Hello,

We supply craft and gift toys to a large retail chain. For next year's range we need a small wind-up walking robot for children of six and over. It should look as if a child had modelled it from soft coloured dough: matt, a little soft to the touch, and with each colour going right through, so that no paint can wear off. Head and arms need not move. It only has to walk when it is wound by hand and set down.

We expect to sell 50,000 a year. The chain reopens the price every year, so this has to be a cheap product and stay one. Please leave us nothing that only one supplier can make.

The window box takes a figure up to 130 mm high and 120 mm wide. Many will go out by light post, so the toy should weigh no more than 30 g.

One full winding should give at least 10 seconds of walking and 100 mm of travel on a smooth table. Children will stick their own decorations on it, and it must still walk when the whole figure weighs 0.4 N, about 40 g.

They will also go on winding when it is full, and that must do no harm. For the toy safety rules, the winding knob and each foot must bear a pull of 70 N while the body is held. It will be used indoors on craft tables, so crumbs and lint must not get into the gears. No batteries, please.

Could you let us have a design, and tell us plainly where you are unsure of it?

Regards,
Purchasing, toys and gifts

---

Two things pull against each other here. The outside must look soft and hand-made, while the inside is a small gear train that has to survive a child. I settle the walking first, because it fixes the spring, and the spring fixes the size of the motor.

**Walking on one crank**

The simplest walker has two legs on one crankshaft, half a turn apart, each with a slot on a fixed pin above. The alternative is two geared crankshafts, which keep both soles parallel to the body. That costs a second shaft with its gear and eccentrics, so I take the single crank and accept that the legs swing. With a throw of 1.5 mm and the pin 18 mm above the crank, the swing is asin(1.5/18), just under 5 degrees each way, and the body nods by as much.

The toy must stand on one foot at a time. Each foot therefore has a bar at toe and heel that reaches 5.8 mm past the middle. Knob and shaft draw the centre of gravity about 1.5 mm to the right, so about 4.3 mm is left on the worse side. The bars are 1.3 mm high and the feet pass with 3 mm between their heights, so one bar clears the other by 1.7 mm when it is right above it, and by about 0.5 mm as their edges meet.

At 0.4 N the crank needs at most about 0.4 × 1.5 = 0.6 N mm to lift the figure. Friction on an eccentric of 2.9 mm radius adds 0.4 × 2.9 × 0.15 = 0.17. I design for 0.8 N mm.

If the winding shaft were the crank, 5.5 turns would give 11 steps. At an estimated 4 mm a step that is 44 mm, and the brief wants 100. A 32-tooth gear on a 10-tooth pinion makes it 17.6 crank turns, 35 steps and about 140 mm.

**A spring that can't be overwound**

The spring is stainless strip, 0.1 × 4.8 mm and about 440 mm long, on a 5 mm hub in a 13.2 mm pocket. Its coils are formed so that they reach 0.66% strain when they lie closed on the hub. That is 0.0066 × 190,000 = 1,250 MPa, which asks for spring-hard strip. The torque is then E·I·2ε/t = 190,000 × 0.0004 × 0.132 = 10 N mm. Each turn takes off 2π × 76/440 = 1.1 N mm, so about 4 is left after 5.5 turns. The crank then gets 4/3.2 = 1.25 N mm before losses, against the 0.8 it needs.

A fixed outer end would leave the child's hand to tear something. Instead the outer end has a round catch in one of three recesses in the pocket's wall. When the coils have closed, the taut tail pulls the catch inward and it slips to the next recess. The closed coils reach a radius of about 4.5 mm, which leaves 2 mm to the wall; the catch needs 1.4.

The nylon hub also carries half of the ratchet: two straight pawls inside the main gear. They bend only to click. When they drive, or when a child forces the knob backward, they work as struts. I assume 80 N mm for that, which puts 80/(2 × 3.2) = 12.5 N on each, or 15 MPa before any bending.

**Holding the pace**

A small air fan would be the simplest brake. At 1,200 rpm and a 6 mm radius its vanes move at 0.75 m/s, and their drag is under 0.001 N mm. The last wheel brings 10/34.9 = 0.29 N mm, so a fan does nothing at this size. I use a six-toothed star that knocks a rocking pallet to and fro, whose fan-shaped weight sets the pace. It should hold the crank to about 110 rpm when fully wound. I estimate 83 rpm on average, so a winding lasts 17.6/83 min, or 12.7 s.

Acetal and nylon alternate along the train, so that unlike plastics mesh. The first mesh has module 0.4, since it bears spring and hand; the others have 0.3. The two small wheels run on moulded pivots, which saves two steel pins. Apart from the spring, only the winding shaft and the crankshaft are steel: hardened, nickel-plated C45 wire with an upset, knurled collar.

**The 70 N pulls**

A press fit is a poor thing to hang 70 N on, so shoulders carry the pull wherever they can. The winding shaft's 3 mm collar sits against a shoulder in the hub, at 70/3.4 = 21 MPa. The hub's end lands on the right case wall, which is 1.8 mm thick there. Only the knob itself holds by its press fit.

From a foot, the pull goes through a heat-staked stud of 6 × 1.2 mm (70/7.2 = 10 MPa) and the leg to the crankshaft's 1.2 mm square end. That bends at 70 × 1.05/0.288 = 255 MPa, or 360 MPa when the square stands on its corner, which hardened C45 bears, since it yields at 490 MPa or more when quenched and tempered. The case then rests on the base, and two barbs hold the base in the cover, each at 35/(6 × 0.6) = 10 MPa on average, and more at one end, as a foot pulls from the side. The motor stands 0.05 mm behind the barbs' posts, so a pull can't lean them out of their windows.

**A soft figure round a hard motor**

The head is a ball of about 25 cm³. In solid ABS it alone would weigh some 26 g. Thin hollow shells would be light enough, but they are hard, show seams, and need paint for each detail. I choose cured foam, coloured through, with one lump for each colour and form, stuck together with PVA glue, mostly in dents. Our foam moulding does not fill below 3 mm, so eye discs and buttons run deeper than they show. The two chest plates are 1.5 mm thick, so they are die-cut from sheet and laid over a form.

The body's foam is moulded round the finished walker. That needs a closed shell, so an ABS cover snaps on the base and shuts the motor and legs in. Around the shaft the body has a 4 mm hole, so that foam never rubs on it. About 12 mm of bare shaft leaves room for fingers behind the knob.

At 50,000 a year every hard plastic piece is injection moulded. The moulds of knob, feet, base and badge are spark-eroded to a fine matt on the faces that show, since smooth moulds would leave these pieces shiny beside the foam. The case splits into two trays and a divider, all drawn along the shafts, so that all bearing holes lie in the draw. The cover needs two slides for its latch windows. Strip, wire, grease and glue are stock goods, and there are no cables.

**Putting it together**

Hub and main gear go on the winding shaft, then the divider. The spring is pushed into its open pocket and hooked in plain view, and the right case half shuts it in. Crankshaft, wheels and pallet follow from the other side. Teeth and bearings are greased, and the left half is pressed on. Then come the right leg with its eccentric, the knob, and the left leg with its own. The base must go on before the feet, because a foot is 31 mm long and the base's opening for the legs only 14. Feet are staked, the cover snaps on, and the walk is tried before any foam is added. The toy is not made to be opened again.

**Against the brief**

- Size: met, about 114 mm high and 104 mm across the claws, where the box takes 130 and 120.
- Mass: estimated at 22 to 25 g, depending on the foam; to be weighed.
- 10 s and 100 mm: to be tested. I expect 12.7 s and 140 mm, but both pace and step length are estimates.
- Walking at 0.4 N: the torque is enough on paper: 1.25 N mm at the end of a winding against 0.8, so losses may take a third. Balance is the thin spot. Fully wound, with decorations high up, the figure may rock itself over near 110 rpm. To be tested first; if it falls, the pallet needs a heavier fan to slow it.
- Overwinding: to be tested, as the slip depends on the catch's shape.
- 70 N on the knob: to be tested, mainly its press fit.
- 70 N on a foot: not met yet. The foam grips the cover only by keying into two windows, and it may let go before the barbs do: 70/(2 × 6.6 × 2.7) = 2 MPa is more than I can ask of so soft a foam. Before release a glue must be found that holds the cover's sides to it, which spreads the pull to 70/2,300 = 0.03 MPa and costs one more step before moulding, and each foot must bear 70 N in a test. The model doesn't have this glue yet.
- Crumbs: met for the gears, which sit in a closed case: shafts and pivots fill its only holes, with a nominal play of at most 0.08 mm. The legs' opening in the base is open from below, so lint can reach the greased eccentrics. Whether it clogs them is open and must be tried on a linty table; if it does, that opening needs a guard round the legs.
- Look and colour: colour right through is met, with no paint anywhere. Matt is met for the foam and, by their texture, for knob, feet, base rim and badge. The bare steel shaft still shines, and the little that shows of legs and motor case under the base has no texture. To meet the brief, the shaft needs a matt plating and those faces the same texture; neither is in the model yet. Soft is met only for the foam: knob, feet, base rim and badge are hard plastic, and before release the buyer must say whether they may stay hard to the touch.
- No batteries: met.
- No single supplier: to be checked for the foam moulding and the coiled spring.
- Cheap: not costed yet; pieces, moulds and handwork must be priced at 50,000 a year before release. Of 52 pieces, 30 are glued on by hand and left a day to dry. That is the price of the modelled look, and the first place to save in a price talk.

One more weakness: a knob forced backward with the feet free drives the governor's small teeth hard. This is still open: the load that 80 N mm at the knob puts on these 0.9 mm wide meshes must be worked out and then tested. If the teeth strip, they need a wider face or a larger module.

design.py (build123d, millimetres) builds the pieces and their assembly, and ends with product, the parts list, where each made piece names the folder of its shop programs. Part 1 of 2:

FILE: design.py
"""Wind-up walking robot: a clockwork walker inside a figure of light modelling dough.

The robot faces -y. Its winding knob is on its right side, -x.
"""
import math
from functools import cache

from build123d import *

# ---------------------------------------------------------------- fits
DRAFT, SHUT_OFF = 1, 3  # the second is the lean of an edge where the mould's halves shut on each other
PRESS = 0.08  # the knurl under the knob is this much larger than its hole
LIGHT_PRESS = 0.05  # the same for pins, squares and knurled collars, where a shoulder takes the pull
SLIP = 0.05  # play of what is only pushed home
RUN = 0.08  # play of a shaft or pivot in its hole; the moulds hold these holes and their centres to 0.03
FLOAT = 0.15  # end play at each end of a wheel
WALL, ROOT_R, CORNER_R, LEAD_IN = 1, 0.3, 0.5, 0.3

# ---------------------------------------------------------------- gear train, all of it
# With all play taken up the contact ratio is still 1.14, and the teeth don't bind when it closes.
MAIN_MODULE, MODULE, PRESSURE_ANGLE = 0.4, 0.3, 20  # the first mesh bears the spring and the hand, the others only the governor
SHIFT, PINION_ADDENDUM, DEDENDUM, BACKLASH = 0.3, 0.95, 1.4, 0.3  # in modules; the pinions gain what the wheels give up
MAIN_TEETH, CRANK_PINION = 32, 10
CRANK_TEETH, INTER_PINION = 34, 9
INTER_TEETH, ESCAPE_PINION = 26, 9
ARBOR_WAY, INTER_WAY, ESCAPE_WAY, PALLET_WAY = 103, 31, 80, 109  # from the axis before, as angles from +y toward +z
PALLET_DISTANCE = 5
WHEEL_FACE, WHEEL_GAP = 0.9, 0.35
PIVOT_D, PIVOT_L, PIVOT_MOUTH, SPINDLE_D = 1, 1.6, 0.15, 2  # the spindle's shoulder bears on the flat round the mouth
MAIN_FACE, MAIN_SLEEVE_D, CRANK_HUB_D = 2.2, 3.8, 3.6
RATCHET_TEETH, RATCHET_ROOT_R, RATCHET_TIP_R, RATCHET_DEPTH = 12, 4.75, 4.4, 1.4
PAWL_OFFSET, PAWL_T, PAWL_W, PAWL_BACK = 3.2, 0.65, 1.3, 2.2  # a straight strut: its line off the axis, its section, and its root behind the axis
PAWL_TIP, SPOKE_R, SPOKE_END, NECK_D = 42, 4.2, 185, 4.6
SPOKE_FLAT = 3.6  # from the axis; the gate's vestige stands on this flat, clear of the ratchet
STAR_TEETH, STAR_TIP_R, STAR_ROOT_R, STAR_LAND = 6, 3, 1.9, 2
NOSE_ANGLE, NOSE_R, NOSE_ROOT_R, NOSE_LAND, NOSE_FLARE = 45, 2.65, 3.8, 2, 16
PALLET_R, PALLET_HUB_D, POST_D, POST_FOOT_D = 3.3, 3.2, 1.5, 2.6
WEIGHT_R, WEIGHT_RIM, WEIGHT_FROM, WEIGHT_STEP, WEIGHT_TO = 6.2, 2, 44, 128, 180  # the fan on the pallet, which holds the crank to about 110 rpm when fully wound

# ---------------------------------------------------------------- mainspring
STRIP_T, STRIP_W = 0.1, 4.8
HALF_COILS, COIL_GAP = 30, 0.15
SOLID_STRAIN = 0.0066  # of the whole strip when it has closed on the hub, so that no winding can bend it further
HOOK_R, INNER_HOOK = 0.45, 0.4
CATCH_FLANK, RECESS_W, RECESS_WAYS = 0.4, 1.6, (65, 185, 305)
HUB_D, POCKET_D, POCKET_WALL = 5, 13.2, 1.2  # the closed coils leave 2 to the wall all round, and the catch needs 1.4
TURNS_WOUND, TURNS_FULL = 1.5, 5.5

# ---------------------------------------------------------------- motor case
CASE_W, CASE_D, CASE_TOP, CASE_R, CASE_WALL = 13.4, 22.4, 37.2, 1.8, 1.1
SUMP_D, SUMP_Z = 17.6, 8.5  # the foot of the case, which stands out under the base
CASE_PIN_D, CASE_PIN_L, CASE_BOSS_D, BOSS_CORE_L = 1.6, 2.5, 3.4, 4.7
RAIL_L, RAIL_W, RAIL_DROP = 8, 1.2, 4.2  # the leg slides on this rail
GUIDE_D, GUIDE_RISE, GUIDE_COLLAR_D = 2, 18, 4
BEARING_D = 4.6  # a boss carries each steel shaft out to the leg
PAD_D, PAD_T, PIVOT_BOSS_D = 12, 0.7, 3  # the right wall is thicker where a pull on the knob lands
DIVIDER_WINDOWS = (13.6, 3.8, 33.7), (8.6, 3, 11.6)  # width, height and level
DIVIDER_PLAY, DIVIDER_ROOM = 0.02, 0.4  # on the case's pins: where they locate it, and where they only pass
POCKET_FOOT_R = (0.25, 0.4)  # inside and outside: as much as the spring's edge and the case's wall leave room for

# ---------------------------------------------------------------- shafts and knob
SHAFT_D, SHAFT_Z, SHAFT_POINT = 2, 23.5, 0.3
SHAFT_COLLAR_D, SHAFT_COLLAR_L = 3, 2.2
KNOB_X, KNOB_L, KNOB_D, KNOB_BORE = -31.2, 10, 6.7, 7
KNOB_NECK_D, KNOB_NECK_L, KNOB_RIBS, KNOB_GROOVE = 5.6, 3.2, 24, 0.25
CRANK_D, CRANK_SQUARE, CRANK_COLLAR_D, CRANK_COLLAR_L = 1.5, 1.2, 2, 2
THROW, ECCENTRIC_D, FLANGE_D, FLANGE_T, ECCENTRIC_CORE_D = 1.5, 5.8, 7.2, 0.9, 1.8
CRANK_POSE = 5  # the right throw points forward and this much upward

# ---------------------------------------------------------------- legs and feet
LEG_X, LEG_T, LEG_W, LEG_PLAY = 8.3, 2, 8.4, 0.2
LEG_HEAD_W, LEG_WINDOW_D, LEG_EYE_D = 5.6, 5.6, 10
TANG_W, TANG_L, STUD_T, STAKE_W, STAKE_H = 6, 4.5, 1.2, 8, 1.3
LEG_DROP = 14.05  # from the eye down to the sole
FOOT_X, FOOT_H, FOOT_EDGE_R, FOOT_WALL = 7.1, 6.8, 3.5, 1.1
TOE_Y, TOE_END_Y, TOE_X = -12.3, 0.5, 19.7
HEEL_Y, HEEL_START_Y, HEEL_X = 16, 1.5, 16.9
WAIST_X, WAIST_H = 15.8, 6
SOLE_T, WELT, SOLE_EDGE_R = 1.3, 1.3, 0.6
BAR_W, BAR_TIP_X = 2, -5.8
BAR_ROOT_R = 1.2
ANKLE_H = 7.1

# ---------------------------------------------------------------- base and cover
BASE_D, BASE_Z, BASE_T = 35.6, 11.6, 1.2
COVER_W, COVER_D, COVER_H, COVER_R = 25.8, 27, 27.8, 8.5
RIB_T, RIB_GAP, RIB_FROM, RIB_RAMP, RIB_SEAT = 1, 0.2, 16.5, 3, 1.5  # the last is how far a side rib reaches over the motor
RIB_RUNOUT = 0.02  # the rounds at the ribs' roots end this far inside the wall, so that they leave no feather edge
HOOK_W, HOOK_H, HOOK_PLAY, BARB, BARB_W, BARB_H, BARB_RAKE = 10, 5, 0.25, 0.6, 6, 2.2, 8
WINDOW_W, HOOK_LAP, HOOK_LEAD_IN = BARB_W + 0.6, 1.3, 0.25  # a hook's post reaches this far above its window, and shuts it from behind
BLADE_W, BLADE_T = 7.2, 1.1  # the window under a barb
SHAFT_SLOT, TONGUE_PLAY, LIP_H = 2.8, 0.1, 1.5
LIP_FROM = 8.5  # the corner lips begin this far fore and aft, where the cover's sides draw in only a little as it snaps on

# ---------------------------------------------------------------- dough figure
BODY_H = 39.2
BODY_WALL = [(18.9, 5), (18.3, 24.5), (17.8, 35)]  # radius and height, between the rounded hem and shoulder
BODY_TOP_R, SHAFT_HOLE_D = 16.3, 4
COLLAR_R, COLLAR_H, COLLAR_HEM, NECK_R = 16.5, 9.3, 1, 8.5
PILOT_D, PILOT_H = 12, 1.5
HEAD_R, HEAD_HALF_H, HEAD_Z, HEAD_FLAT = 18.5, 17.7, 76.2, 1
MOUTH_W, MOUTH_DROP, MOUTH_ARCH, MOUTH_GAPE, MOUTH_DEPTH = 12.4, 3.8, 0.9, 2.1, 2.2
FACE_PULL = 32  # the head's mould opens this far above the front, between the eyes' axes; the mouth slopes with it
EYE_D, EYE_SIDE, EYE_UP, EYE_PROUD = 9.2, 25, 29.5, 0.7
EYE_DEPTH, EYE_BACK_D = 6, 5.4  # this taper lets the head's mould draw off both dents
PUPIL_D, PUPIL_T, PUPIL_PROUD, PUPIL_CROWN_R, LUMP_EDGE_R = 5, 3.3, 0.8, 9, 0.6
EAR_L, EAR_ROOT_D, EAR_D, EAR_UP, EAR_FORWARD, EAR_SUNK = 9.7, 5.6, 9.4, 9, 4, 0.8
ANTENNA_ROOT, ANTENNA_LEAN, ANTENNA_BEND = (7.8, 5.5, 91.6), 11, 5  # the first rib, its lean, and what each rib adds
RIBS, RIB_D, RIB_H, RIB_PITCH = 6, 6.3, 3.8, 3.1
BALL_D, BALL_RISE = 8.2, 4.4
SHOULDER_D, SHOULDER_T, SHOULDER_R, SHOULDER_Z, SHOULDER_FORWARD, SHOULDER_UP = 15.4, 6.8, 20.8, 48.7, 11, 9
BEAD_D, BEAD_STEP = (12.8, 11.8, 10.2), (7, 7.9, 6.9)
CLAW_R, CLAW_ROOT_D, CLAW_TIP_D, CLAW_ANGLE, CLAW_STEP = 5.1, 3.7, 6, 94, 4.2
ARM_POSE = {-1: (45, 13, 0), 1: (32, 3, -37)}  # right and left: lift, swing forward, roll of the claw
PLATE_R, PLATE_T, PLATE_LEAN, PLATE_CORNER = 18.1, 1.5, 2, 0.7
CHEST_W, CHEST_H, CHEST_Z = 21.6, 18.6, 37.6  # widths run along the curve
UPPER_W, UPPER_H, UPPER_RISE = 17, 9, 3.3
BUTTON_D, BUTTON_H, STEM_D = 4.8, 1.7, 3
UPPER_BUTTONS, LOWER_BUTTONS, LOWER_DROP = (-3.3, 3.3), (-6.6, 0, 6.6), 4.8
BADGE_W, BADGE_H, BADGE_T, BADGE_Y, BADGE_Z = 14, 7.8, 3, -16.7, 23.1
BADGE_CROWN_R, BADGE_SWEEP_R, BADGE_RIM = 9, 14, 1
BADGE_CORE = (10.4, 5.2)  # its back is cored out
BADGE_PIP_D, DIMPLE_D, DIMPLE_H = 1.6, 4, 0.6  # it is gated on a pip in its back, and a dimple in its seat takes the vestige
BADGE_FLARE = (1.3, 0.9)  # the dough draws back from the badge, sideways and up


def polar(r, angle, about=(0, 0)):
    return about[0] + r * math.cos(math.radians(angle)), about[1] + r * math.sin(math.radians(angle))


def centres(a, b, module=MODULE):
    return module * (a + b) / 2


def meshed(phase, teeth, way, other):
    """Where a tooth of the other gear stands, if that gear lies in the direction way."""
    return way + 180 - (180 - (way - phase) * teeth) / other


# The motor is laid out in its own frame: the crank axis is the origin, X runs along y, Y along z and Z along x.
ARBOR = polar(centres(MAIN_TEETH, CRANK_PINION, MAIN_MODULE), ARBOR_WAY)
INTER = polar(centres(CRANK_TEETH, INTER_PINION), INTER_WAY)
ESCAPE = polar(centres(INTER_TEETH, ESCAPE_PINION), ESCAPE_WAY, INTER)
PALLET = polar(PALLET_DISTANCE, PALLET_WAY, ESCAPE)
GUIDE = (0, GUIDE_RISE)
STEP_UP = MAIN_TEETH / CRANK_PINION * CRANK_TEETH / INTER_PINION * INTER_TEETH / ESCAPE_PINION
CRANK_Z = SHAFT_Z - ARBOR[1]
FLOOR_Z = BASE_Z + BASE_T
PIN_INSET = CASE_BOSS_D / 2 + 0.2
CASE_PINS = [(s * (deep / 2 - PIN_INSET), z - CRANK_Z) for s in (-1, 1) for deep, z in ((SUMP_D, SUMP_Z + PIN_INSET), (CASE_D, CASE_TOP - PIN_INSET))]

# Levels across the motor, from the right wall to the left one
OUTSIDE = CASE_W / 2
INSIDE = OUTSIDE - CASE_WALL
SPRING_ROOM = STRIP_W + 0.25
DIVIDER_AT = -INSIDE + SPRING_ROOM
GEARS_FROM, GEARS_TO = DIVIDER_AT + WALL + FLOAT, INSIDE - FLOAT
GEAR_ROOM = GEARS_TO - GEARS_FROM
SECOND_LEVEL = MAIN_FACE + WHEEL_GAP  # this and the next are measured from GEARS_FROM
THIRD_LEVEL = SECOND_LEVEL + WHEEL_FACE + WHEEL_GAP
HUB_L = SPRING_ROOM + WALL + 0.05  # a pull on the knob lands on the case's boss before the divider
BEARING_END = LEG_X - LEG_PLAY
ECCENTRIC_AT = BEARING_END + FLOAT
ECCENTRIC_L = LEG_X + LEG_T + LEG_PLAY + FLANGE_T - ECCENTRIC_AT
CRANK_L = 2 * (ECCENTRIC_AT + ECCENTRIC_L)
SHAFT_FROM = KNOB_X - KNOB_BORE
SHAFT_L = BEARING_END - SHAFT_POINT - SHAFT_FROM
SHAFT_COLLAR_AT = GEARS_FROM + PAWL_W - SHAFT_COLLAR_L
CRANK_COLLAR_AT = GEARS_TO - 0.2 - CRANK_COLLAR_L

ARBOR_PHASE = RECESS_WAYS[0] + 90  # the spring's catch lies in the first recess
CRANK_PHASE = meshed(ARBOR_PHASE, MAIN_TEETH, ARBOR_WAY + 180, CRANK_PINION)
INTER_PHASE = meshed(CRANK_PHASE, CRANK_TEETH, INTER_WAY, INTER_PINION)
ESCAPE_PHASE = meshed(INTER_PHASE, INTER_TEETH, ESCAPE_WAY, ESCAPE_PINION)
STAR_PHASE = PALLET_WAY + 180 / STAR_TEETH - ESCAPE_PHASE

MOTOR = Pos(0, 0, CRANK_Z) * Plane.YZ.location
UP = (Align.CENTER, Align.CENTER, Align.MIN)


def level(z):
    return Plane.XY.offset(z)


def in_motor(at, across, turn=0):
    return MOTOR * Pos(*at, across) * Rot(0, 0, turn)


# ================================================================ clockwork
def gear_outline(teeth, module=MODULE):
    """Involute teeth, the first on +X."""
    pinion = teeth < 17
    shift = SHIFT if pinion else -SHIFT
    alpha, pitch_r = math.radians(PRESSURE_ANGLE), module * teeth / 2
    base_r = pitch_r * math.cos(alpha)
    tip_r = pitch_r + module * (shift + (PINION_ADDENDUM if pinion else 1))
    root_r = pitch_r + module * (shift - DEDENDUM)
    foot_r = root_r + module / 4  # below this the root is rounded
    start_r = max(base_r, foot_r)
    thickness = module * (math.pi / 2 + 2 * shift * math.tan(alpha) - BACKLASH * (1 if pinion else 2) / 3)

    def half(r):
        a = math.acos(min(base_r / r, 1))
        return math.degrees(thickness / (2 * pitch_r) + math.tan(alpha) - alpha - math.tan(a) + a)

    with BuildSketch() as outline:
        with BuildLine():
            for k in range(teeth):
                at, pitch = 360 * k / teeth, 360 / teeth
                for s in (-1, 1):
                    ThreePointArc(*[polar(r, at + s * half(r)) for r in (start_r, (start_r + tip_r) / 2, tip_r)])
                    if start_r > foot_r:
                        Line(polar(foot_r, at + s * half(start_r)), polar(start_r, at + s * half(start_r)))
                Line(polar(tip_r, at - half(tip_r)), polar(tip_r, at + half(tip_r)))
                ThreePointArc(polar(foot_r, at + half(start_r)), polar(root_r, at + pitch / 2), polar(foot_r, at + pitch - half(start_r)))
        make_face()
    return outline.sketch


def disc(d, *places):
    with BuildSketch() as discs:
        with Locations(*places or [(0, 0)]):
            Circle(d / 2)
    return discs.sketch


def circle_at(builder, d, z):
    return builder.edges().filter_by(GeomType.CIRCLE).filter_by(lambda e: abs(e.length - math.pi * d) < 0.01 and abs(e.center().Z - z) < 0.01)


def drafted(outline, at, amount, angle):
    """An extrusion from the level at, whose sides lean in by the angle."""
    with BuildPart() as prism:
        extrude(level(at) * outline, abs(amount), dir=(0, 0, amount))
        sides = [face for face in prism.faces() if abs(face.normal_at().Z) < 0.5]
        draft(sides, Plane((0, 0, at), z_dir=(0, 0, amount)), angle)
    return prism.part


def case_outline(inset=0.0):
    """The case from the side. Its two steps rest on the base."""
    wide, narrow = CASE_D / 2 - inset, SUMP_D / 2 - inset
    top, step, bottom = CASE_TOP - CRANK_Z - inset, FLOOR_Z - CRANK_Z + inset, SUMP_Z - CRANK_Z + inset
    with BuildSketch() as outline:
        Polygon((-narrow, bottom), (narrow, bottom), (narrow, step), (wide, step), (wide, top), (-wide, top), (-wide, step), (-narrow, step), align=None)
        fillet(outline.vertices().group_by(Axis.Y)[-1], CASE_R - inset)
        fillet(outline.vertices().group_by(Axis.Y)[0], 0.5)
    return outline.sketch


def case_room():
    """The room inside a half, less the four corner bosses."""
    inner = case_outline(CASE_WALL)
    with BuildSketch() as room:
        add(inner)
        for x, y in CASE_PINS:
            with Locations((x + math.copysign(CASE_BOSS_D, x), y + math.copysign(CASE_BOSS_D, y))):
                RectangleRounded(3 * CASE_BOSS_D, 3 * CASE_BOSS_D, CASE_BOSS_D / 2, mode=Mode.SUBTRACT)
        corners = [v for v in room.vertices() if sum(e.geom_type == GeomType.LINE for e in room.edges() if e.distance_to(v) < 0.01) == 2]
        fillet(corners, 2 * ROOT_R)
    return room.sketch


def case_half(side, rim, pads):
    """What both halves share: a tray from its rim out to the wall on that side, its pads, the bearings, the leg's rail and guide pin."""
    depth, lift = abs(side * OUTSIDE - rim), BEARING_END - OUTSIDE
    with BuildPart() as half:
        add(drafted(case_outline(), rim, side * depth, DRAFT))
        add(drafted(case_room(), rim, side * (depth - CASE_WALL), DRAFT), mode=Mode.SUBTRACT)
        fillet(half.edges().filter_by_position(Axis.Z, side * INSIDE - 0.01, side * INSIDE + 0.01), ROOT_R)
        extrude(level(side * OUTSIDE) * pads, side * PAD_T)
        with BuildSketch(level(side * OUTSIDE)):
            with Locations((0, -RAIL_DROP)):
                SlotOverall(RAIL_L, RAIL_W)
            with Locations(GUIDE):
                Circle(GUIDE_COLLAR_D / 2)
            with Locations(ARBOR, (0, 0)):
                Circle(BEARING_D / 2)
        extrude(amount=side * lift)
        extrude(level(side * OUTSIDE) * disc(GUIDE_D, GUIDE), side * (lift + LEG_T + 0.7))
        chamfer(half.faces().sort_by(Axis.Z)[-(side > 0)].edges(), LEAD_IN)
        for at, d in (ARBOR, SHAFT_D), ((0, 0), CRANK_D):
            with Locations(Plane((*at, side * INSIDE), z_dir=(0, 0, -side))):
                CounterSinkHole((d + RUN) / 2, (d + RUN) / 2 + 0.25, CASE_WALL + lift, 90)
    return half.part


@cache
def make_right_case():
    """The right half shuts the spring's pocket and carries the four pins, whose bosses are cored from outside"""
    tray = case_half(-1, DIVIDER_AT, disc(PAD_D, ARBOR))
    with BuildPart() as case:
        add(tray)
        extrude(level(DIVIDER_AT) * disc(CASE_PIN_D, *CASE_PINS), WALL + CASE_PIN_L)
        chamfer(case.edges().group_by(Axis.Z)[-1], LEAD_IN)
        extrude(level(-OUTSIDE) * disc(CASE_PIN_D, *CASE_PINS), BOSS_CORE_L, mode=Mode.SUBTRACT)
    return case.part


@cache
def make_left_case():
    """The left half closes over the gears. Base and cover embrace both halves and keep them shut"""
    rim = DIVIDER_AT + WALL
    tray = case_half(1, rim, disc(PIVOT_BOSS_D, INTER, ESCAPE, PALLET))
    with BuildPart() as case:
        add(tray)
        for at, d in (INTER, PIVOT_D + RUN), (ESCAPE, PIVOT_D + RUN), (PALLET, POST_D + SLIP):
            with Locations(Plane((*at, INSIDE), z_dir=(0, 0, -1))):
                CounterSinkHole(d / 2, d / 2 + PIVOT_MOUTH, CASE_WALL + PAD_T, 90)
        with Locations(*[Plane((*at, rim), z_dir=(0, 0, -1)) for at in CASE_PINS]):
            CounterSinkHole((CASE_PIN_D - LIGHT_PRESS) / 2, CASE_PIN_D / 2 + 0.2, INSIDE - rim, 90)
    return case.part


def pocket_ring():
    """The wall round the spring, rounded into its floor, with the recesses for its catch"""
    r, high, hook = POCKET_D / 2, SPRING_ROOM - SLIP, HOOK_R - STRIP_T / 2 - 0.02
    with BuildPart() as ring:
        add(drafted(disc(POCKET_D + 2 * POCKET_WALL, ARBOR), 0, -high, 0.6 * DRAFT))
        add(drafted(disc(POCKET_D, ARBOR), 0, -high, -0.6 * DRAFT), mode=Mode.SUBTRACT)
        chamfer(ring.edges().group_by(Axis.Z)[0].sort_by(SortBy.LENGTH)[0], LEAD_IN)
        extrude(disc(POCKET_D + 2 * POCKET_WALL + WALL, ARBOR), WALL / 2)
        for d, foot_r in zip((POCKET_D, POCKET_D + 2 * POCKET_WALL), POCKET_FOOT_R):
            fillet(circle_at(ring, d, 0), foot_r)
        with BuildSketch():
            with Locations(*[Pos(*ARBOR) * Rot(0, 0, turn) for turn in RECESS_WAYS]):
                Polygon((r - 1, -hook - RECESS_W), (r + 2, -hook - RECESS_W), (r + 2, -hook), (r + 0.3, -hook), (r - 0.5, 0.8 - hook), align=None)
        extrude(amount=-high, mode=Mode.SUBTRACT)
    return ring.part


@cache
def make_divider():
    """Carries the spring's pocket on its right, where the spring is hooked in plain view, and the pivots and the pallet's post on its left.
    The case's pin next to the gears places it, the opposite one clocks it in a slot, and the other two pass free"""
    outline, ring = case_outline(), pocket_ring()
    low_front, top_front, low_back, top_back = CASE_PINS
    diagonal = math.degrees(math.atan2(top_front[1] - low_back[1], top_front[0] - low_back[0]))
    with BuildPart() as divider:
        extrude(outline, WALL)
        with BuildSketch():  # windows save material where there is nothing to carry
            for wide, high, z in DIVIDER_WINDOWS:
                with Locations((0, z - CRANK_Z)):
                    RectangleRounded(wide, high, WALL)
        extrude(amount=WALL, mode=Mode.SUBTRACT)
        add(ring)
        extrude(disc(PIVOT_BOSS_D, INTER, ESCAPE), -PAD_T)
        for places, d, deep in ([(0, 0)], CRANK_D + 0.3, SPRING_ROOM), ([INTER, ESCAPE], PIVOT_D + RUN, PAD_T):
            with Locations(*[(*at, WALL) for at in places]):
                CounterSinkHole(d / 2, d / 2 + PIVOT_MOUTH, WALL + deep, 90)
        with Locations((*ARBOR, WALL)):
            CounterSinkHole(HUB_D / 2 + 0.15, HUB_D / 2 + 0.35, WALL, 90)
        with BuildSketch():
            add(disc(CASE_PIN_D + DIVIDER_PLAY, low_back))
            add(disc(CASE_PIN_D + DIVIDER_ROOM, low_front, top_back))
            with Locations(top_front):
                SlotCenterToCenter(DIVIDER_ROOM, CASE_PIN_D + DIVIDER_PLAY, rotation=diagonal)
        extrude(amount=WALL, mode=Mode.SUBTRACT)
        chamfer(divider.edges(Select.LAST).group_by(Axis.Z)[0], 0.2)
        extrude(level(WALL) * disc(POST_FOOT_D, PALLET), SECOND_LEVEL + 0.05)
        fillet(circle_at(divider, POST_FOOT_D, WALL), ROOT_R)
        extrude(level(WALL) * disc(POST_D, PALLET), GEAR_ROOM + FLOAT + PIVOT_L)
        chamfer(divider.edges().group_by(Axis.Z)[-1], LEAD_IN)
    return divider.part


ON_HUB, ON_WALL = HUB_D / 2 + STRIP_T / 2 + 0.01, POCKET_D / 2 - COIL_GAP
COIL_RADII = [ON_HUB + (ON_WALL - ON_HUB) * k / HALF_COILS for k in range(HALF_COILS + 1)]  # of each half turn; the first hugs the hub
SPRING_START = (-HOOK_R, ON_HUB - HOOK_R - INNER_HOOK)
SPRING_END = (-3 * HOOK_R, -ON_WALL - HOOK_R - CATCH_FLANK)


@cache
def make_mainspring():
    """A flat spiral, partly wound. It is hooked in the hub, and a round catch at its outer end lies in a recess of the pocket.
    As the last coil closes, its taut tail draws the catch inward, which slips on to the next recess"""
    with BuildPart() as spring:
        with BuildLine() as path:
            last = PolarLine(SPRING_START, INNER_HOOK, 90)
            for angle, radius in (-90, HOOK_R), *[(-180, r) for r in COIL_RADII], (90, HOOK_R):
                last = JernArc(last @ 1, last % 1, radius, angle)
            flank = PolarLine(last @ 1, CATCH_FLANK, -90)
            JernArc(flank @ 1, flank % 1, HOOK_R, -180)
        with BuildSketch(Plane((*SPRING_START, 0), x_dir=(1, 0, 0), z_dir=(0, 1, 0))):
            Rectangle(STRIP_T, STRIP_W)
        sweep(path=path.line)
    return spring.part


def ratchet_outline():
    """Saw teeth with radial faces; a pawl's tip seats in the corner between face and ramp."""
    pitch = 360 / RATCHET_TEETH
    tooth = (RATCHET_TIP_R, 0), (RATCHET_ROOT_R, 0), (RATCHET_TIP_R, pitch - 3)
    with BuildSketch() as ratchet:
        Polygon(*[polar(r, PAWL_TIP + k * pitch + a) for k in range(RATCHET_TEETH) for r, a in tooth], align=None)
    return ratchet.sketch


@cache
def make_spring_hub():
    """Takes the spring's inner hook, and drives the main gear by two straight pawls. They bend only to click,
    and bear the spring, or a knob that is turned backward, as struts"""
    inner, outer, hook = PAWL_OFFSET - PAWL_T / 2, PAWL_OFFSET + PAWL_T / 2, HOOK_R - STRIP_T / 2 - 0.02
    ratchet, floor = ratchet_outline(), SPRING_START[1] - 0.05
    with BuildSketch() as pawl:
        with BuildLine():
            edge = Polyline(polar(SPOKE_R, SPOKE_END), (0, 0), (0.7 - PAWL_BACK, inner - 1.2), (-PAWL_BACK, inner), (inner / math.tan(math.radians(PAWL_TIP)), inner),
                            polar(outer / math.sin(math.radians(PAWL_TIP)), PAWL_TIP), (-math.sqrt(SPOKE_R ** 2 - outer ** 2), outer))
            RadiusArc(edge @ 1, edge @ 0, -SPOKE_R)
        make_face()
        fillet(pawl.vertices().sort_by_distance((-PAWL_BACK, inner))[0], 0.15)
        add(ratchet, mode=Mode.INTERSECT)
        split(bisect_by=Plane.YZ.offset(-SPOKE_FLAT))
    with BuildPart() as hub:
        extrude(disc(HUB_D), -HUB_L)
        chamfer(hub.edges().sort_by(Axis.Z)[0], 0.5)
        with BuildSketch():
            Circle(NECK_D / 2)
            with PolarLocations(0, 2):
                add(pawl.sketch)
        extrude(amount=PAWL_W)
        with Locations((0, 0, PAWL_W)):  # only the seat for the shaft's collar is tight, and it is a closed ring
            CounterSinkHole((SHAFT_COLLAR_D - LIGHT_PRESS) / 2, SHAFT_COLLAR_D / 2 + 0.2, SHAFT_COLLAR_L, 90)
            Hole(SHAFT_D / 2 + SLIP, HUB_L + PAWL_W)
        with BuildSketch(level(-HUB_L)):  # notch for the hook; turned backward, its floor lifts the hook out unbent
            Polygon((-HUB_D, floor), (-hook, floor), (-hook, ON_HUB - HOOK_R), (0.5 - hook, ON_HUB - HOOK_R + 0.5), (-HUB_D, ON_HUB - HOOK_R + 0.5), align=None)
        extrude(amount=SPRING_ROOM, mode=Mode.SUBTRACT)
    return hub.part


@cache
def make_main_gear():
    """Loose on the winding shaft, with the ratchet's saw teeth inside its rim. A cone at the mouth presses the pawls in at any angle"""
    teeth, ratchet, mouth = gear_outline(MAIN_TEETH, MAIN_MODULE), ratchet_outline(), RATCHET_ROOT_R + 0.1
    with BuildPart() as gear:
        extrude(teeth, MAIN_FACE)
        extrude(disc(MAIN_SLEEVE_D), GEAR_ROOM)
        fillet(circle_at(gear, MAIN_SLEEVE_D, MAIN_FACE), ROOT_R)
        extrude(ratchet, RATCHET_DEPTH, mode=Mode.SUBTRACT)
        Cone(mouth, mouth - 0.6, 0.6, align=UP, mode=Mode.SUBTRACT)
        with Locations(Plane((0, 0, RATCHET_DEPTH), z_dir=(0, 0, -1))):
            CounterSinkHole((SHAFT_D + RUN) / 2, SHAFT_D / 2 + 0.2, GEAR_ROOM, 90)
    return gear.part


@cache
def make_crank_gear():
    """Pinion and wheel in one. Its hub is pressed on the crankshaft's knurled collar up to the shoulder; under the pinion the bore is a slip fit"""
    pinion, wheel = gear_outline(CRANK_PINION, MAIN_MODULE), gear_outline(CRANK_TEETH)
    with BuildPart() as gear:
        extrude(pinion, SECOND_LEVEL)
        extrude(level(SECOND_LEVEL) * wheel, WHEEL_FACE)
        extrude(level(SECOND_LEVEL) * disc(CRANK_HUB_D), GEAR_ROOM - SECOND_LEVEL)
        fillet(circle_at(gear, CRANK_HUB_D, SECOND_LEVEL + WHEEL_FACE), ROOT_R)
        with Locations((0, 0, GEAR_ROOM)):
            CounterSinkHole((CRANK_COLLAR_D - LIGHT_PRESS) / 2, CRANK_COLLAR_D / 2 + 0.2, GEARS_TO - CRANK_COLLAR_AT, 90)
            Hole((CRANK_D + SLIP) / 2, GEAR_ROOM)
    return gear.part


def spindle():
    """A moulded arbor with a pivot and a thrust shoulder at each end."""
    with BuildPart() as arbor:
        extrude(level(-PIVOT_L) * disc(PIVOT_D), GEAR_ROOM + 2 * PIVOT_L)
        chamfer(arbor.edges().filter_by(GeomType.CIRCLE), 0.2)
        extrude(disc(SPINDLE_D), GEAR_ROOM)
    return arbor.part


@cache
def make_intermediate_gear():
    """Pinion and wheel in one"""
    arbor, pinion, wheel = spindle(), gear_outline(INTER_PINION), gear_outline(INTER_TEETH)
    with BuildPart() as gear:
        add(arbor)
        extrude(level(THIRD_LEVEL) * pinion, MAIN_FACE - THIRD_LEVEL)
        extrude(level(THIRD_LEVEL) * wheel, WHEEL_FACE)
    return gear.part


@cache
def make_escape_wheel():
    """A star that knocks the pallet to and fro, with its pinion"""
    arbor, pinion = spindle(), gear_outline(ESCAPE_PINION)
    tooth = (STAR_TIP_R, -STAR_LAND), (STAR_TIP_R, STAR_LAND), (STAR_ROOT_R, 180 / STAR_TEETH)
    with BuildPart() as wheel:
        add(arbor)
        with BuildSketch(level(SECOND_LEVEL)):
            Polygon(*[polar(r, STAR_PHASE + 360 * k / STAR_TEETH + a) for k in range(STAR_TEETH) for r, a in tooth], align=None)
        extrude(amount=WHEEL_FACE)
        extrude(level(SECOND_LEVEL + WHEEL_FACE) * pinion, WHEEL_GAP + WHEEL_FACE)
    return wheel.part


def fan(inner, to):
    """A sector of the pallet's weight, from that radius out."""
    with BuildSketch() as sector:
        with BuildLine():
            rim = CenterArc((0, 0), WEIGHT_R, WEIGHT_FROM, to - WEIGHT_FROM)
            Polyline(rim @ 0, (0, 0), rim @ 1)
        make_face()
        Circle(inner, mode=Mode.SUBTRACT)
    return sector.sketch


@cache
def make_pallet():
    """Its two noses span one and a half teeth of the star, and the inertia of its fan sets the pace"""
    wheel, high = (0, -PALLET_DISTANCE), GEAR_ROOM - SECOND_LEVEL
    nose = [(NOSE_ROOT_R, -NOSE_LAND - NOSE_FLARE), (NOSE_R, -NOSE_LAND), (NOSE_R, NOSE_LAND), (NOSE_ROOT_R, NOSE_LAND + NOSE_FLARE)]
    with BuildPart() as pallet:
        with BuildSketch():
            with BuildLine():
                Polyline((0, -1.4), *[polar(r, 90 - NOSE_ANGLE - a, wheel) for r, a in nose], (PALLET_R, 0), (0, PALLET_R))
                mirror(about=Plane.YZ)
            make_face()
        extrude(amount=WHEEL_FACE)
        extrude(fan(POST_D, WEIGHT_TO), WHEEL_FACE)
        extrude(disc(PALLET_HUB_D), high)
        extrude(fan(WEIGHT_R - WEIGHT_RIM, WEIGHT_TO), high - 0.1)
        extrude(fan(WEIGHT_R - WEIGHT_RIM, WEIGHT_STEP), -MAIN_FACE)  # where it clears the main gear, the rim reaches down beside it
        with Locations(Plane.XY.reverse()):
            CounterSinkHole((POST_D + RUN) / 2, POST_D / 2 + 0.25, GEAR_ROOM, 90)
    return pallet.part


@cache
def make_winding_shaft():
    """Hardened and plated wire, knurled for the knob. Its knurled collar lies between hub and main gear, so that it can't be pulled out or pushed in."""
    with BuildPart() as shaft:
        Cylinder(SHAFT_D / 2, SHAFT_L, align=UP)
        chamfer(shaft.edges().filter_by(GeomType.CIRCLE), SHAFT_POINT)
        extrude(level(SHAFT_COLLAR_AT - SHAFT_FROM) * disc(SHAFT_COLLAR_D), SHAFT_COLLAR_L)
    return shaft.part


@cache
def make_crankshaft():
    """A knurled collar places and drives its gear; the square ends set the eccentrics opposite each other"""
    with BuildPart() as shaft:
        Cylinder(CRANK_D / 2, CRANK_L)
        chamfer(shaft.edges().filter_by(GeomType.CIRCLE), SHAFT_POINT)
        extrude(level(CRANK_COLLAR_AT) * disc(CRANK_COLLAR_D), CRANK_COLLAR_L)
        for side in (-1, 1):
            with BuildSketch(level(side * ECCENTRIC_AT)):
                Circle(CRANK_D)
                Rectangle(CRANK_SQUARE, CRANK_SQUARE, mode=Mode.SUBTRACT)
            extrude(amount=side * ECCENTRIC_L, mode=Mode.SUBTRACT)
    return shaft.part


@cache
def make_eccentric():
    """Carries a leg. Its flange keeps the leg on, and the cover keeps it on its square"""
    with BuildPart() as eccentric:
        extrude(disc(ECCENTRIC_D, (THROW, 0)), ECCENTRIC_L - FLANGE_T)
        chamfer(eccentric.edges().sort_by(Axis.Z)[0], LEAD_IN)
        extrude(level(ECCENTRIC_L) * disc(FLANGE_D, (THROW, 0)), -FLANGE_T)
        with BuildSketch():
            Rectangle(CRANK_SQUARE - LIGHT_PRESS, CRANK_SQUARE - LIGHT_PRESS)
            with Locations((THROW + 0.9, 0)):
                Circle(ECCENTRIC_CORE_D / 2)
        extrude(amount=ECCENTRIC_L, mode=Mode.SUBTRACT)
        Cone(CRANK_D / 2, CRANK_D / 2 - LEAD_IN, 2 * LEAD_IN, align=UP, mode=Mode.SUBTRACT)
    return eccentric.part


@cache
def make_knob():
    """Ribbed grip on a smaller neck."""
    r = KNOB_D / 2
    with BuildPart() as knob:
        with BuildSketch(Plane.XZ) as profile:
            Polygon((0, 0), (KNOB_NECK_D / 2, 0), (KNOB_NECK_D / 2 + 0.05, KNOB_NECK_L - 0.5), (r, KNOB_NECK_L), (r - 0.05, KNOB_L), (0, KNOB_L), align=None)
            fillet(profile.vertices().group_by(Axis.Y)[-1].sort_by(Axis.X)[-1], 1)
            fillet(profile.vertices().group_by(Axis.Y)[0].sort_by(Axis.X)[-1], 0.4)
        revolve(axis=Axis.Z)
        with BuildSketch(level(KNOB_NECK_L)):
            with PolarLocations(r - KNOB_GROOVE, KNOB_RIBS):
                Polygon((0, 0), (0.4, -0.4), (0.4, 0.4), align=None)
        extrude(amount=KNOB_L, mode=Mode.SUBTRACT)
        with Locations(Plane.XY.reverse()):
            CounterSinkHole((SHAFT_D - PRESS) / 2, SHAFT_D / 2 + 0.3, KNOB_BORE, 90)
    return knob.part


# ================================================================ legs, base and cover
def leg_plate(stud):
    """An eye for the eccentric, a slot for the guide pin, a window round the winding shaft and a tang for the foot.
    The tang ramps down to a stud on its outer face, z = 0, which leads it in and keeps the staking tip off the shoe's wall"""
    w, head, ankle = LEG_W / 2, LEG_HEAD_W / 2, ANKLE_H - LEG_DROP
    top, lobe, end = GUIDE_RISE + THROW + head, ARBOR[0] - w, ankle - TANG_L
    with BuildPart() as leg:
        with BuildSketch() as outline:
            Polygon((-TANG_W / 2, end - stud), (TANG_W / 2, end - stud), (TANG_W / 2, ankle), (w, ankle), (w, ARBOR[1]), (head, GUIDE_RISE - 4), (head, top),
                    (-head, top), (-head, GUIDE_RISE - 4), (lobe, ARBOR[1] + 2), (lobe, ARBOR[1] - 2), (-w, 0), (-w, ankle), (-TANG_W / 2, ankle), align=None)
            fillet(outline.vertices().filter_by_position(Axis.Y, -1, top + 1), 2)
            Circle(LEG_EYE_D / 2)
            Circle((ECCENTRIC_D + LEG_PLAY) / 2, mode=Mode.SUBTRACT)
            with Locations(ARBOR):
                Circle(LEG_WINDOW_D / 2, mode=Mode.SUBTRACT)
            with Locations(GUIDE):
                SlotCenterToCenter(2 * THROW + 0.4, GUIDE_D + LEG_PLAY, rotation=90, mode=Mode.SUBTRACT)
        extrude(amount=LEG_T)
        with BuildSketch(Plane.YZ):
            Polygon((end - TANG_L, STUD_T), (end, STUD_T), (end + LEG_T - STUD_T, LEG_T), (end - TANG_L, LEG_T), align=None)
        extrude(amount=TANG_W, both=True, mode=Mode.SUBTRACT)
    return leg.part


def leg_blank():
    """As moulded: the pointed stud is long enough to form the head"""
    plate = leg_plate(STAKE_H * STAKE_W * LEG_T / (TANG_W * STUD_T))
    with BuildPart() as blank:
        add(plate)
        chamfer(blank.edges().filter_by(Axis.Z).group_by(Axis.Y)[0], 0.5)
    return blank.part


@cache
def make_leg():
    """The stud is heat-staked to a head inside the shoe, which spreads fore, aft and outward"""
    plate = leg_plate(0)
    with BuildPart() as leg:
        add(plate)
        with BuildSketch(level(STUD_T)):
            with Locations((0, ANKLE_H - LEG_DROP - TANG_L - STAKE_H / 2)):
                Rectangle(STAKE_W, STAKE_H)
        extrude(amount=-LEG_T)
    return leg.part


SHOE = [(TOE_Y, TOE_END_Y, TOE_X, FOOT_H), (HEEL_START_Y, HEEL_Y, HEEL_X, FOOT_H - 0.1), (TOE_Y / 2, HEEL_Y / 2, WAIST_X, WAIST_H)]


def shoe_plan(front, back, outer, grow):
    """A rounded block of the shoe from above; it runs on past the flat inner side."""
    with BuildSketch() as plan:
        with Locations(((outer + grow) / 2, (front + back) / 2)):
            RectangleRounded(outer + grow, back - front + 2 * grow, FOOT_EDGE_R + 0.8 + grow)
    return plan.sketch


def inner_side(inset=0.0):
    return Plane((FOOT_X + inset, 0, 0), z_dir=(1, 0, -math.tan(math.radians(0.6 * DRAFT))))


def shoe(inset):
    """Toe cap, heel and the waist between them."""
    with BuildPart() as upper:
        for front, back, outer, high in SHOE:
            block = drafted(shoe_plan(front, back, outer, -inset), 0, high - inset, 2 * DRAFT)
            add(block.solid().fillet(FOOT_EDGE_R - inset, block.edges().group_by(Axis.Z)[-1]))
    return upper.part


def shoe_hollow():
    """The underside is cored out round the ankle"""
    with BuildPart() as hollow:
        add(shoe(FOOT_WALL))
        split(bisect_by=inner_side(FOOT_WALL))
        add(drafted(ankle_plan(), ANKLE_H - TANG_L, TANG_L, -DRAFT), mode=Mode.SUBTRACT)
    return hollow.part


def ankle_plan():
    with BuildSketch() as plan:
        RectangleRounded(2 * (LEG_X + LEG_T + FOOT_WALL), TANG_W + 2 * FOOT_WALL, 0.6)
    return plan.sketch


@cache
def make_left_foot():
    """A hollow shoe on a thin sole. Its two bars reach past the middle, so that the robot can stand on one foot."""
    root, toe, heel = FOOT_X + 0.3, TOE_Y - WELT + BAR_W / 2, HEEL_Y + WELT - BAR_W / 2
    with BuildPart() as bars:
        with BuildSketch() as plan:
            with Locations((root + BAR_W / 2, (toe + heel) / 2)):
                Rectangle(BAR_W, heel - toe)
            with Locations(*[((BAR_TIP_X + root + BAR_W) / 2, y) for y in (toe, heel)]):
                SlotOverall(root + BAR_W - BAR_TIP_X, BAR_W)
            fillet(plan.vertices().filter_by_position(Axis.X, root - 0.01, root + 0.01).filter_by_position(Axis.Y, toe, heel), BAR_ROOT_R)
        extrude(amount=SOLE_T)
        fillet(bars.edges().group_by(Axis.Z)[-1], SOLE_EDGE_R)
    with BuildPart() as foot:
        with BuildSketch():
            add([shoe_plan(*block[:3], WELT) for block in SHOE])
        extrude(amount=SOLE_T)
        fillet(foot.edges().group_by(Axis.Z)[-1], SOLE_EDGE_R)
        add(shoe(0))
        add(drafted(ankle_plan(), ANKLE_H, -TANG_L / 2, -2 * DRAFT))
        split(bisect_by=inner_side())
        add(bars.part)
        add(shoe_hollow(), mode=Mode.SUBTRACT)
        with BuildSketch(level(ANKLE_H)):  # socket for the leg's tang
            with Locations((LEG_X + LEG_T / 2, 0)):
                Rectangle(LEG_T + SLIP, TANG_W + SLIP)
        extrude(amount=-TANG_L, mode=Mode.SUBTRACT)
        chamfer(foot.faces().filter_by(Plane.XY).sort_by(Axis.Z)[-1].inner_wires()[0].edges(), LEAD_IN)
    return foot.part


@cache
def make_right_foot():
    left = make_left_foot()
    with BuildPart() as foot:
        add(left)
        mirror(about=Plane.YZ, mode=Mode.REPLACE)
    return foot.part


def cover_plan(inset):
    with BuildSketch() as plan:
        RectangleRounded(COVER_W - 2 * inset, COVER_D - 2 * inset, COVER_R - inset)
    return plan.sketch


def cover_skin(inset=0.0):
    with BuildPart() as skin:
        add(drafted(cover_plan(inset), 0, COVER_H - inset, 0.6 * DRAFT))
        fillet(skin.edges().group_by(Axis.Z)[-1], CORNER_R + WALL - inset)
    return skin.part


SLOT_TOP, LEG_FACE = SHAFT_Z - FLOOR_Z, LEG_X + LEG_T + LEG_PLAY
HOOK_BACK, LATCH_Y = CASE_D / 2 + SLIP, COVER_D / 2 - WALL - 0.1  # the faces of a hook: the motor stands right behind it
BARB_TIP, WINDOW_TOP = LATCH_Y + SLIP + BARB, HOOK_H + BARB_H + HOOK_PLAY


def raked(y, z):
    """A point on a barb's underside or a window's sill. Both fall outward, so that a pull draws them together."""
    return y, z - (y - LATCH_Y) * math.tan(math.radians(BARB_RAKE))


def latch_window(reach):
    """The window in the cover's back wall, out to that y"""
    inside, sill = COVER_D / 2 - 2 * WALL, HOOK_H - HOOK_PLAY
    with BuildPart() as window:
        with BuildSketch(Plane.YZ):
            Polygon(raked(inside, sill), raked(reach, sill), (reach, WINDOW_TOP), (inside, WINDOW_TOP), align=None)
        extrude(amount=WINDOW_W / 2, both=True)
    return window.part


def shaft_slot(play=0.0):
    """The cover's slot for the winding shaft, seen along the shaft. It widens downward"""
    r, (y, z) = SHAFT_SLOT / 2 - play, polar(SHAFT_SLOT / 2 - play, SHUT_OFF, (0, SLOT_TOP))
    mouth = y + z * math.tan(math.radians(SHUT_OFF))
    with BuildSketch() as slot:
        with BuildLine(Pos(ARBOR[0], 0)):
            Polyline((-y, z), (-mouth, 0), (mouth, 0), (y, z))
            ThreePointArc((y, z), (0, SLOT_TOP + r), (-y, z))
        make_face()
    return slot.sketch


def cover_pockets():
    """The room between the ribs, with every corner rounded. The ribs hold the motor down and guide the legs' heads"""
    roof = COVER_H - WALL + RIB_RUNOUT
    inside = cover_plan(WALL - RIB_RUNOUT + roof * math.tan(math.radians(0.6 * DRAFT)))
    with BuildSketch() as plan:
        add(inside)
        with GridLocations(COVER_W, CASE_D - 6, 2, 2):
            RectangleRounded(COVER_W - CASE_W + 2 * RIB_SEAT, RIB_T, ROOT_R, mode=Mode.SUBTRACT)
        with GridLocations(0, CASE_D, 1, 2):
            RectangleRounded(RIB_T, 5, ROOT_R, mode=Mode.SUBTRACT)
        with GridLocations(COVER_W, LEG_HEAD_W - 1.4, 2, 2):
            RectangleRounded(COVER_W - 2 * LEG_FACE, RIB_T, ROOT_R, mode=Mode.SUBTRACT)
        offset(amount=-CORNER_R - 0.1)
        offset(amount=CORNER_R + 0.1)
    with BuildPart() as pockets:
        for face in plan.faces():
            pocket = drafted(face, roof, RIB_FROM - WALL - roof, -0.6 * DRAFT)
            add(pocket.solid().fillet(CORNER_R, pocket.edges().group_by(Axis.Z)[-1]))
    return pockets.part


def cover_room():
    """The whole inside. The ribs' lower ends are ramps that gather in the motor and the legs' heads"""
    seat, pockets, wall = CASE_TOP - FLOOR_Z, cover_pockets(), cover_skin(WALL)
    with BuildPart() as room:
        for z, wide, deep in (RIB_FROM, COVER_W - 2 * WALL, COVER_D - 2 * WALL), (seat - RIB_RAMP, CASE_W + 1.5 * RIB_GAP, CASE_D + 1.5 * RIB_GAP), (seat, CASE_W + RIB_GAP, CASE_D + RIB_GAP):
            with BuildSketch(level(z)):
                Rectangle(wide, deep)
        loft(ruled=True)
        for z, wide in (RIB_FROM, COVER_W - 2 * WALL), (RIB_FROM + RIB_RAMP, 2 * LEG_FACE - RIB_GAP):
            with BuildSketch(level(z)):
                Rectangle(wide, 2 * LEG_HEAD_W)
        loft()
        Box(COVER_W, COVER_D, RIB_FROM, align=UP)
        add(pockets)
        add(wall, mode=Mode.INTERSECT)
    return room.part


@cache
def make_cover():
    """Keeps the dough off the motor and the legs: the base's posts and tongue shut its three openings. Its rim springs oval over the two barbs"""
    skin, room, slot, window = cover_skin(), cover_room(), shaft_slot(), latch_window(COVER_D)
    with BuildPart() as cover:
        add(skin)
        add(room, mode=Mode.SUBTRACT)
        extrude(Plane.YZ * slot, COVER_W, dir=(-1, 0, 0), mode=Mode.SUBTRACT)
        with PolarLocations(0, 2):
            add(window, mode=Mode.SUBTRACT)
    return cover.part

def base_hook():
    """A post with a barb. A pull on the feet leans it on the motor, which keeps the barb in its window"""
    top = WINDOW_TOP + HOOK_LAP
    lean = top * math.tan(math.radians(DRAFT / 2))
    with BuildPart() as hook:
        with BuildSketch(Plane.YZ) as post:
            Polygon((HOOK_BACK, 0), (LATCH_Y, 0), (LATCH_Y - lean, top), (HOOK_BACK + lean, top), align=None)
            chamfer(post.vertices().group_by(Axis.Y)[-1], HOOK_LEAD_IN)
        extrude(amount=HOOK_W / 2, both=True)
        with BuildSketch(Plane.YZ):
            Polygon(raked(LATCH_Y - 0.3, HOOK_H), raked(BARB_TIP, HOOK_H), (BARB_TIP, HOOK_H + 0.4), (LATCH_Y - 0.3, HOOK_H + BARB_H), align=None)
        extrude(amount=BARB_W / 2, both=True)
    return hook.part


def base_tongue():
    """It shuts the cover's slot under the shaft"""
    slot = shaft_slot(TONGUE_PLAY)
    with BuildPart() as tongue:
        with BuildSketch():
            with Locations((-(COVER_W - WALL) / 2 + 0.05, ARBOR[0])):
                Rectangle(WALL + 0.1, 2 * SHAFT_SLOT)
        extrude(amount=SLOT_TOP - SHAFT_SLOT / 2, taper=0.6 * DRAFT)
        extrude(Plane.YZ * slot, COVER_W, dir=(-1, 0, 0), mode=Mode.INTERSECT)
    return tongue.part


@cache
def make_base():
    """The white rim under the dough. The motor stands in its window, and the cover snaps on its hooks."""
    lip_out, lip_in, hook, tongue = cover_plan(WALL + 0.1), cover_plan(2 * WALL + 0.1), base_hook(), base_tongue()
    with BuildPart() as base:
        extrude(disc(BASE_D), -BASE_T)
        fillet(base.edges().sort_by(Axis.Z)[0], 0.7)
        with BuildSketch(level(-BASE_T)):  # between cover and rim it carries only dough, and is cored to the usual wall
            Circle(BASE_D / 2 - WALL)
            RectangleRounded(COVER_W, COVER_D + WALL, COVER_R, mode=Mode.SUBTRACT)
        extrude(amount=BASE_T - WALL, mode=Mode.SUBTRACT)
        with BuildSketch():  # four corner lips
            add(lip_out)
            add(lip_in, mode=Mode.SUBTRACT)
            Rectangle(CASE_W + 1, COVER_D, mode=Mode.SUBTRACT)
            Rectangle(COVER_W, 2 * LIP_FROM, mode=Mode.SUBTRACT)
        extrude(amount=LIP_H)
        chamfer(base.edges().group_by(Axis.Z)[-1], 0.25)
        with BuildSketch():  # for the motor and the legs, and for the steel under the barbs
            RectangleRounded(CASE_W + RIB_GAP, SUMP_D + RIB_GAP, ROOT_R)
            RectangleRounded(CRANK_L + 0.6, LEG_W + 4 * THROW, 1)
            with GridLocations(0, 2 * LATCH_Y + BLADE_T, 1, 2):
                RectangleRounded(BLADE_W, BLADE_T, ROOT_R)
        extrude(amount=-BASE_T, mode=Mode.SUBTRACT)
        with PolarLocations(0, 2):
            add(hook)
        add(tongue)
    return base.part


# ================================================================ dough figure
def aim(at, side, forward, up):
    """A place whose Z points out to that side of the robot, turned forward and raised; its Y points upward."""
    return Pos(*at) * Rot(0, 0, side * (90 - forward)) * Rot(90 - up, 0, 0)


def on_head(side, forward, up, proud=0.0):
    c, s = math.cos(math.radians(up)), math.sin(math.radians(up))
    return aim((0, 0, HEAD_Z), side, forward, up) * Pos(0, 0, 1 / math.hypot(c / HEAD_R, s / HEAD_HALF_H) + proud)


def eye_at(side):
    return on_head(side, 90 - EYE_SIDE, EYE_UP, EYE_PROUD)


def ear_at(side):
    return on_head(side, EAR_FORWARD, EAR_UP, -EAR_SUNK)


def antenna_at(side):
    x, y, z = ANTENNA_ROOT
    return Pos(side * x, y, z) * Rot(0, 0, 90 - 90 * side) * Rot(0, ANTENNA_LEAN, 0)


def rib_at(k):
    """The stalk bends outward a little more at each rib."""
    return Location() if k == 0 else rib_at(k - 1) * Rot(0, ANTENNA_BEND / 2, 0) * Pos(0, 0, RIB_PITCH) * Rot(0, ANTENNA_BEND / 2, 0)


def shoulder_at(side):
    x, y = polar(SHOULDER_R, -SHOULDER_FORWARD)
    return aim((side * x, y, SHOULDER_Z), side, SHOULDER_FORWARD, SHOULDER_UP)


def bead_at(side, k):
    lift, swing, roll = ARM_POSE[side]
    first = (shoulder_at(side) * Pos(0, 0, BEAD_STEP[0])).position
    return aim(first, side, swing, lift) * Pos(0, 0, sum(BEAD_STEP[1:k + 1])) * Rot(0, 0, roll)


def plate_at(rise=0.0):
    """The plates are curved about this place's Z, which leans with the body's front."""
    return Pos(0, -PLATE_R, CHEST_Z) * Rot(-PLATE_LEAN, 0, 0) * Pos(0, PLATE_R, rise)


def round_plate(along, rise, r):
    """A place at radius r whose Z points out of the plates; along is measured in the middle of the chest plate."""
    return Rot(0, 0, math.degrees(along / (PLATE_R + PLATE_T / 2))) * Pos(0, -r, rise) * Rot(90, 0, 0)


BODY_AT, HEAD_AT = Pos(0, 0, FLOOR_Z), Pos(0, 0, HEAD_Z)
COLLAR_AT = Pos(0, 0, FLOOR_Z + BODY_H)
BADGE_AT = Pos(0, BADGE_Y, BADGE_Z) * Rot(90, 0, 0)
PUPIL_ON_EYE = Pos(0, 0, PUPIL_PROUD)
BALL_ON_STALK = rib_at(RIBS - 1) * Pos(0, 0, BALL_RISE)
CLAW_ON_BEAD = Pos(0, 0, CLAW_STEP + CLAW_R) * Rot(0, -90, 0)


def seen_from(own, place, shape):
    """A neighbour in a piece's own frame: it leaves its dent in the soft dough."""
    return own.inverse() * place * shape


def puck(d, high, edge):
    with BuildPart() as lump:
        Cylinder(d / 2, high)
        fillet(lump.edges().filter_by(GeomType.CIRCLE), edge)
    return lump.part


def head_ball():
    with BuildPart() as ball:
        with BuildSketch(Plane.YZ):
            Ellipse(HEAD_R, HEAD_HALF_H)
            split(bisect_by=Plane.YZ)
        revolve(axis=Axis.Z)
        split(bisect_by=level(HEAD_FLAT - HEAD_HALF_H))
    return ball.part


def shoulder_puck():
    return puck(SHOULDER_D, SHOULDER_T, SHOULDER_T / 2 - 0.1)


def rib_puck():
    return puck(RIB_D, RIB_H, RIB_H / 2 - 0.15)


def pilot():
    """The body's top is drawn up into the collar"""
    with BuildPart() as cone:
        Cone(PILOT_D / 2, PILOT_D / 2 - PILOT_H, PILOT_H, align=UP)
    return cone.part


@cache
def make_body():
    """A barrel of dough, pressed round the walker's cover."""
    (hem_r, hem_z), (top_r, top_z) = BODY_WALL[0], BODY_WALL[-1]
    dents = [cover_skin(), seen_from(BODY_AT, plate_at(), curved_plate(PLATE_R, CHEST_W, CHEST_H)), seen_from(BODY_AT, BADGE_AT, badge_dent())]
    dents += [seen_from(BODY_AT, shoulder_at(side), shoulder_puck()) for side in (-1, 1)]
    top = level(BODY_H) * pilot()
    with BuildPart() as body:
        with BuildSketch(Plane.YZ):
            with BuildLine():
                wall = Spline(*BODY_WALL)
                TangentArc((hem_r, hem_z), (BASE_D / 2 - 0.3, 0), tangent=-(wall % 0))
                shoulder = TangentArc((top_r, top_z), (BODY_TOP_R, BODY_H), tangent=wall % 1)
                Polyline(shoulder @ 1, (0, BODY_H), (0, 0), (BASE_D / 2 - 0.3, 0))
            make_face()
        revolve(axis=Axis.Z)
        add(top)
        add(dents, mode=Mode.SUBTRACT)
        extrude(Plane.YZ * disc(SHAFT_HOLE_D, (ARBOR[0], SLOT_TOP)), -BASE_D, mode=Mode.SUBTRACT)
    return body.part


@cache
def make_collar():
    """A low dome, dished by the head."""
    dents = [pilot(), seen_from(COLLAR_AT, HEAD_AT, head_ball())]
    with BuildPart() as collar:
        with BuildSketch(Plane.YZ):
            with BuildLine():
                Polyline((NECK_R, COLLAR_H), (0, COLLAR_H), (0, 0), (BODY_TOP_R, 0))
                TangentArc((COLLAR_R, COLLAR_HEM), (BODY_TOP_R, 0), tangent=(0, -1))
                TangentArc((COLLAR_R, COLLAR_HEM), (NECK_R, COLLAR_H), tangent=(-0.12, 1))
            make_face()
        revolve(axis=Axis.Z)
        add(dents, mode=Mode.SUBTRACT)
    return collar.part


def mouth_cut():
    with BuildPart() as slit:
        for deep, half, gape in (0, MOUTH_W / 2, MOUTH_GAPE + 0.3), (MOUTH_DEPTH + 0.6, MOUTH_W / 2 - 1.5, 0.4):
            drop = MOUTH_DROP + deep * math.tan(math.radians(FACE_PULL + DRAFT))
            with BuildSketch(Plane.XZ.offset(HEAD_R - deep)):
                with BuildLine():
                    for rise in MOUTH_ARCH, MOUTH_ARCH - gape:
                        ThreePointArc((-half, -drop), (0, rise - drop), (half, -drop))
                make_face()
        loft(ruled=True)
    return slit.part


@cache
def make_head():
    """A ball with the mouth, and the dents of eyes, ears and antennae."""
    ball, dents = head_ball(), [mouth_cut()]
    for side in (-1, 1):
        dents += [seen_from(HEAD_AT, eye_at(side), eye_lump()), seen_from(HEAD_AT, ear_at(side), make_ear()), seen_from(HEAD_AT, antenna_at(side), rib_puck())]
    with BuildPart() as head:
        add(ball)
        add(dents, mode=Mode.SUBTRACT)
    return head.part


def lump_rim(d, crown_r):
    """How far under the crown the rounded edge ends."""
    return math.sqrt(crown_r ** 2 - d ** 2 / 4) - crown_r - LUMP_EDGE_R - 0.3


def lump(d, crown_r, depth, back_d):
    """A small ball of dough pressed flat: its crown touches z = 0, and its back tapers into what it sits on."""
    r = d / 2
    drop = crown_r - math.sqrt(crown_r ** 2 - r ** 2)
    with BuildPart() as pressed:
        with BuildSketch(Plane.XZ) as profile:
            with BuildLine():
                TangentArc((0, 0), (r, -drop), tangent=(1, 0))
                Polyline((r, -drop), (r, lump_rim(d, crown_r)), (back_d / 2, -depth), (0, -depth), (0, 0))
            make_face()
            fillet(profile.vertices().group_by(Axis.X)[-1].sort_by(Axis.Y)[-1], LUMP_EDGE_R)
        revolve(axis=Axis.Z)
    return pressed.part


def eye_lump():
    """Foam needs 3 mm to fill, so the disc runs deep into the head"""
    return lump(EYE_D, HEAD_R + EYE_PROUD, EYE_DEPTH, EYE_BACK_D)


@cache
def make_eye_centre():
    return lump(PUPIL_D, PUPIL_CROWN_R, PUPIL_T, 1)


@cache
def make_eye_disc():
    blank, dent = eye_lump(), PUPIL_ON_EYE * make_eye_centre()
    with BuildPart() as eye:
        add(blank)
        add(dent, mode=Mode.SUBTRACT)
    return eye.part


@cache
def make_ear():
    """A horn that flares to a slightly domed end."""
    with BuildPart() as ear:
        with BuildSketch(Plane.XZ) as profile:
            with BuildLine():
                Polyline((0, EAR_L), (0, 0), (EAR_ROOT_D / 2 - 0.1, 0))
                TangentArc((EAR_ROOT_D / 2 - 0.1, 0), (EAR_D / 2 + 0.4, EAR_L - 0.7), tangent=(0.06, 1))
                TangentArc((0, EAR_L), (EAR_D / 2 + 0.4, EAR_L - 0.7), tangent=(1, 0))
            make_face()
            fillet(profile.vertices().sort_by(Axis.X)[-1], 1)
            fillet(profile.vertices().group_by(Axis.Y)[0].sort_by(Axis.X)[-1], 0.8)
        revolve(axis=Axis.Z)
    return ear.part


@cache
def make_antenna_stalk():
    rib = Rot(0, 0, 180) * rib_puck()
    with BuildPart() as stalk:
        with Locations(*[rib_at(k) for k in range(RIBS)]):
            add(rib)
    return stalk.part


@cache
def make_antenna_ball():
    dent = Pos(0, 0, -BALL_RISE) * rib_puck()
    with BuildPart() as ball:
        Sphere(BALL_D / 2)
        add(dent, mode=Mode.SUBTRACT)
    return ball.part


@cache
def make_shoulder_disc():
    blank = shoulder_puck()
    with BuildPart() as shoulder:
        add(blank)
        with Locations((0, 0, BEAD_STEP[0])):
            Sphere(BEAD_D[0] / 2, mode=Mode.SUBTRACT)
    return shoulder.part
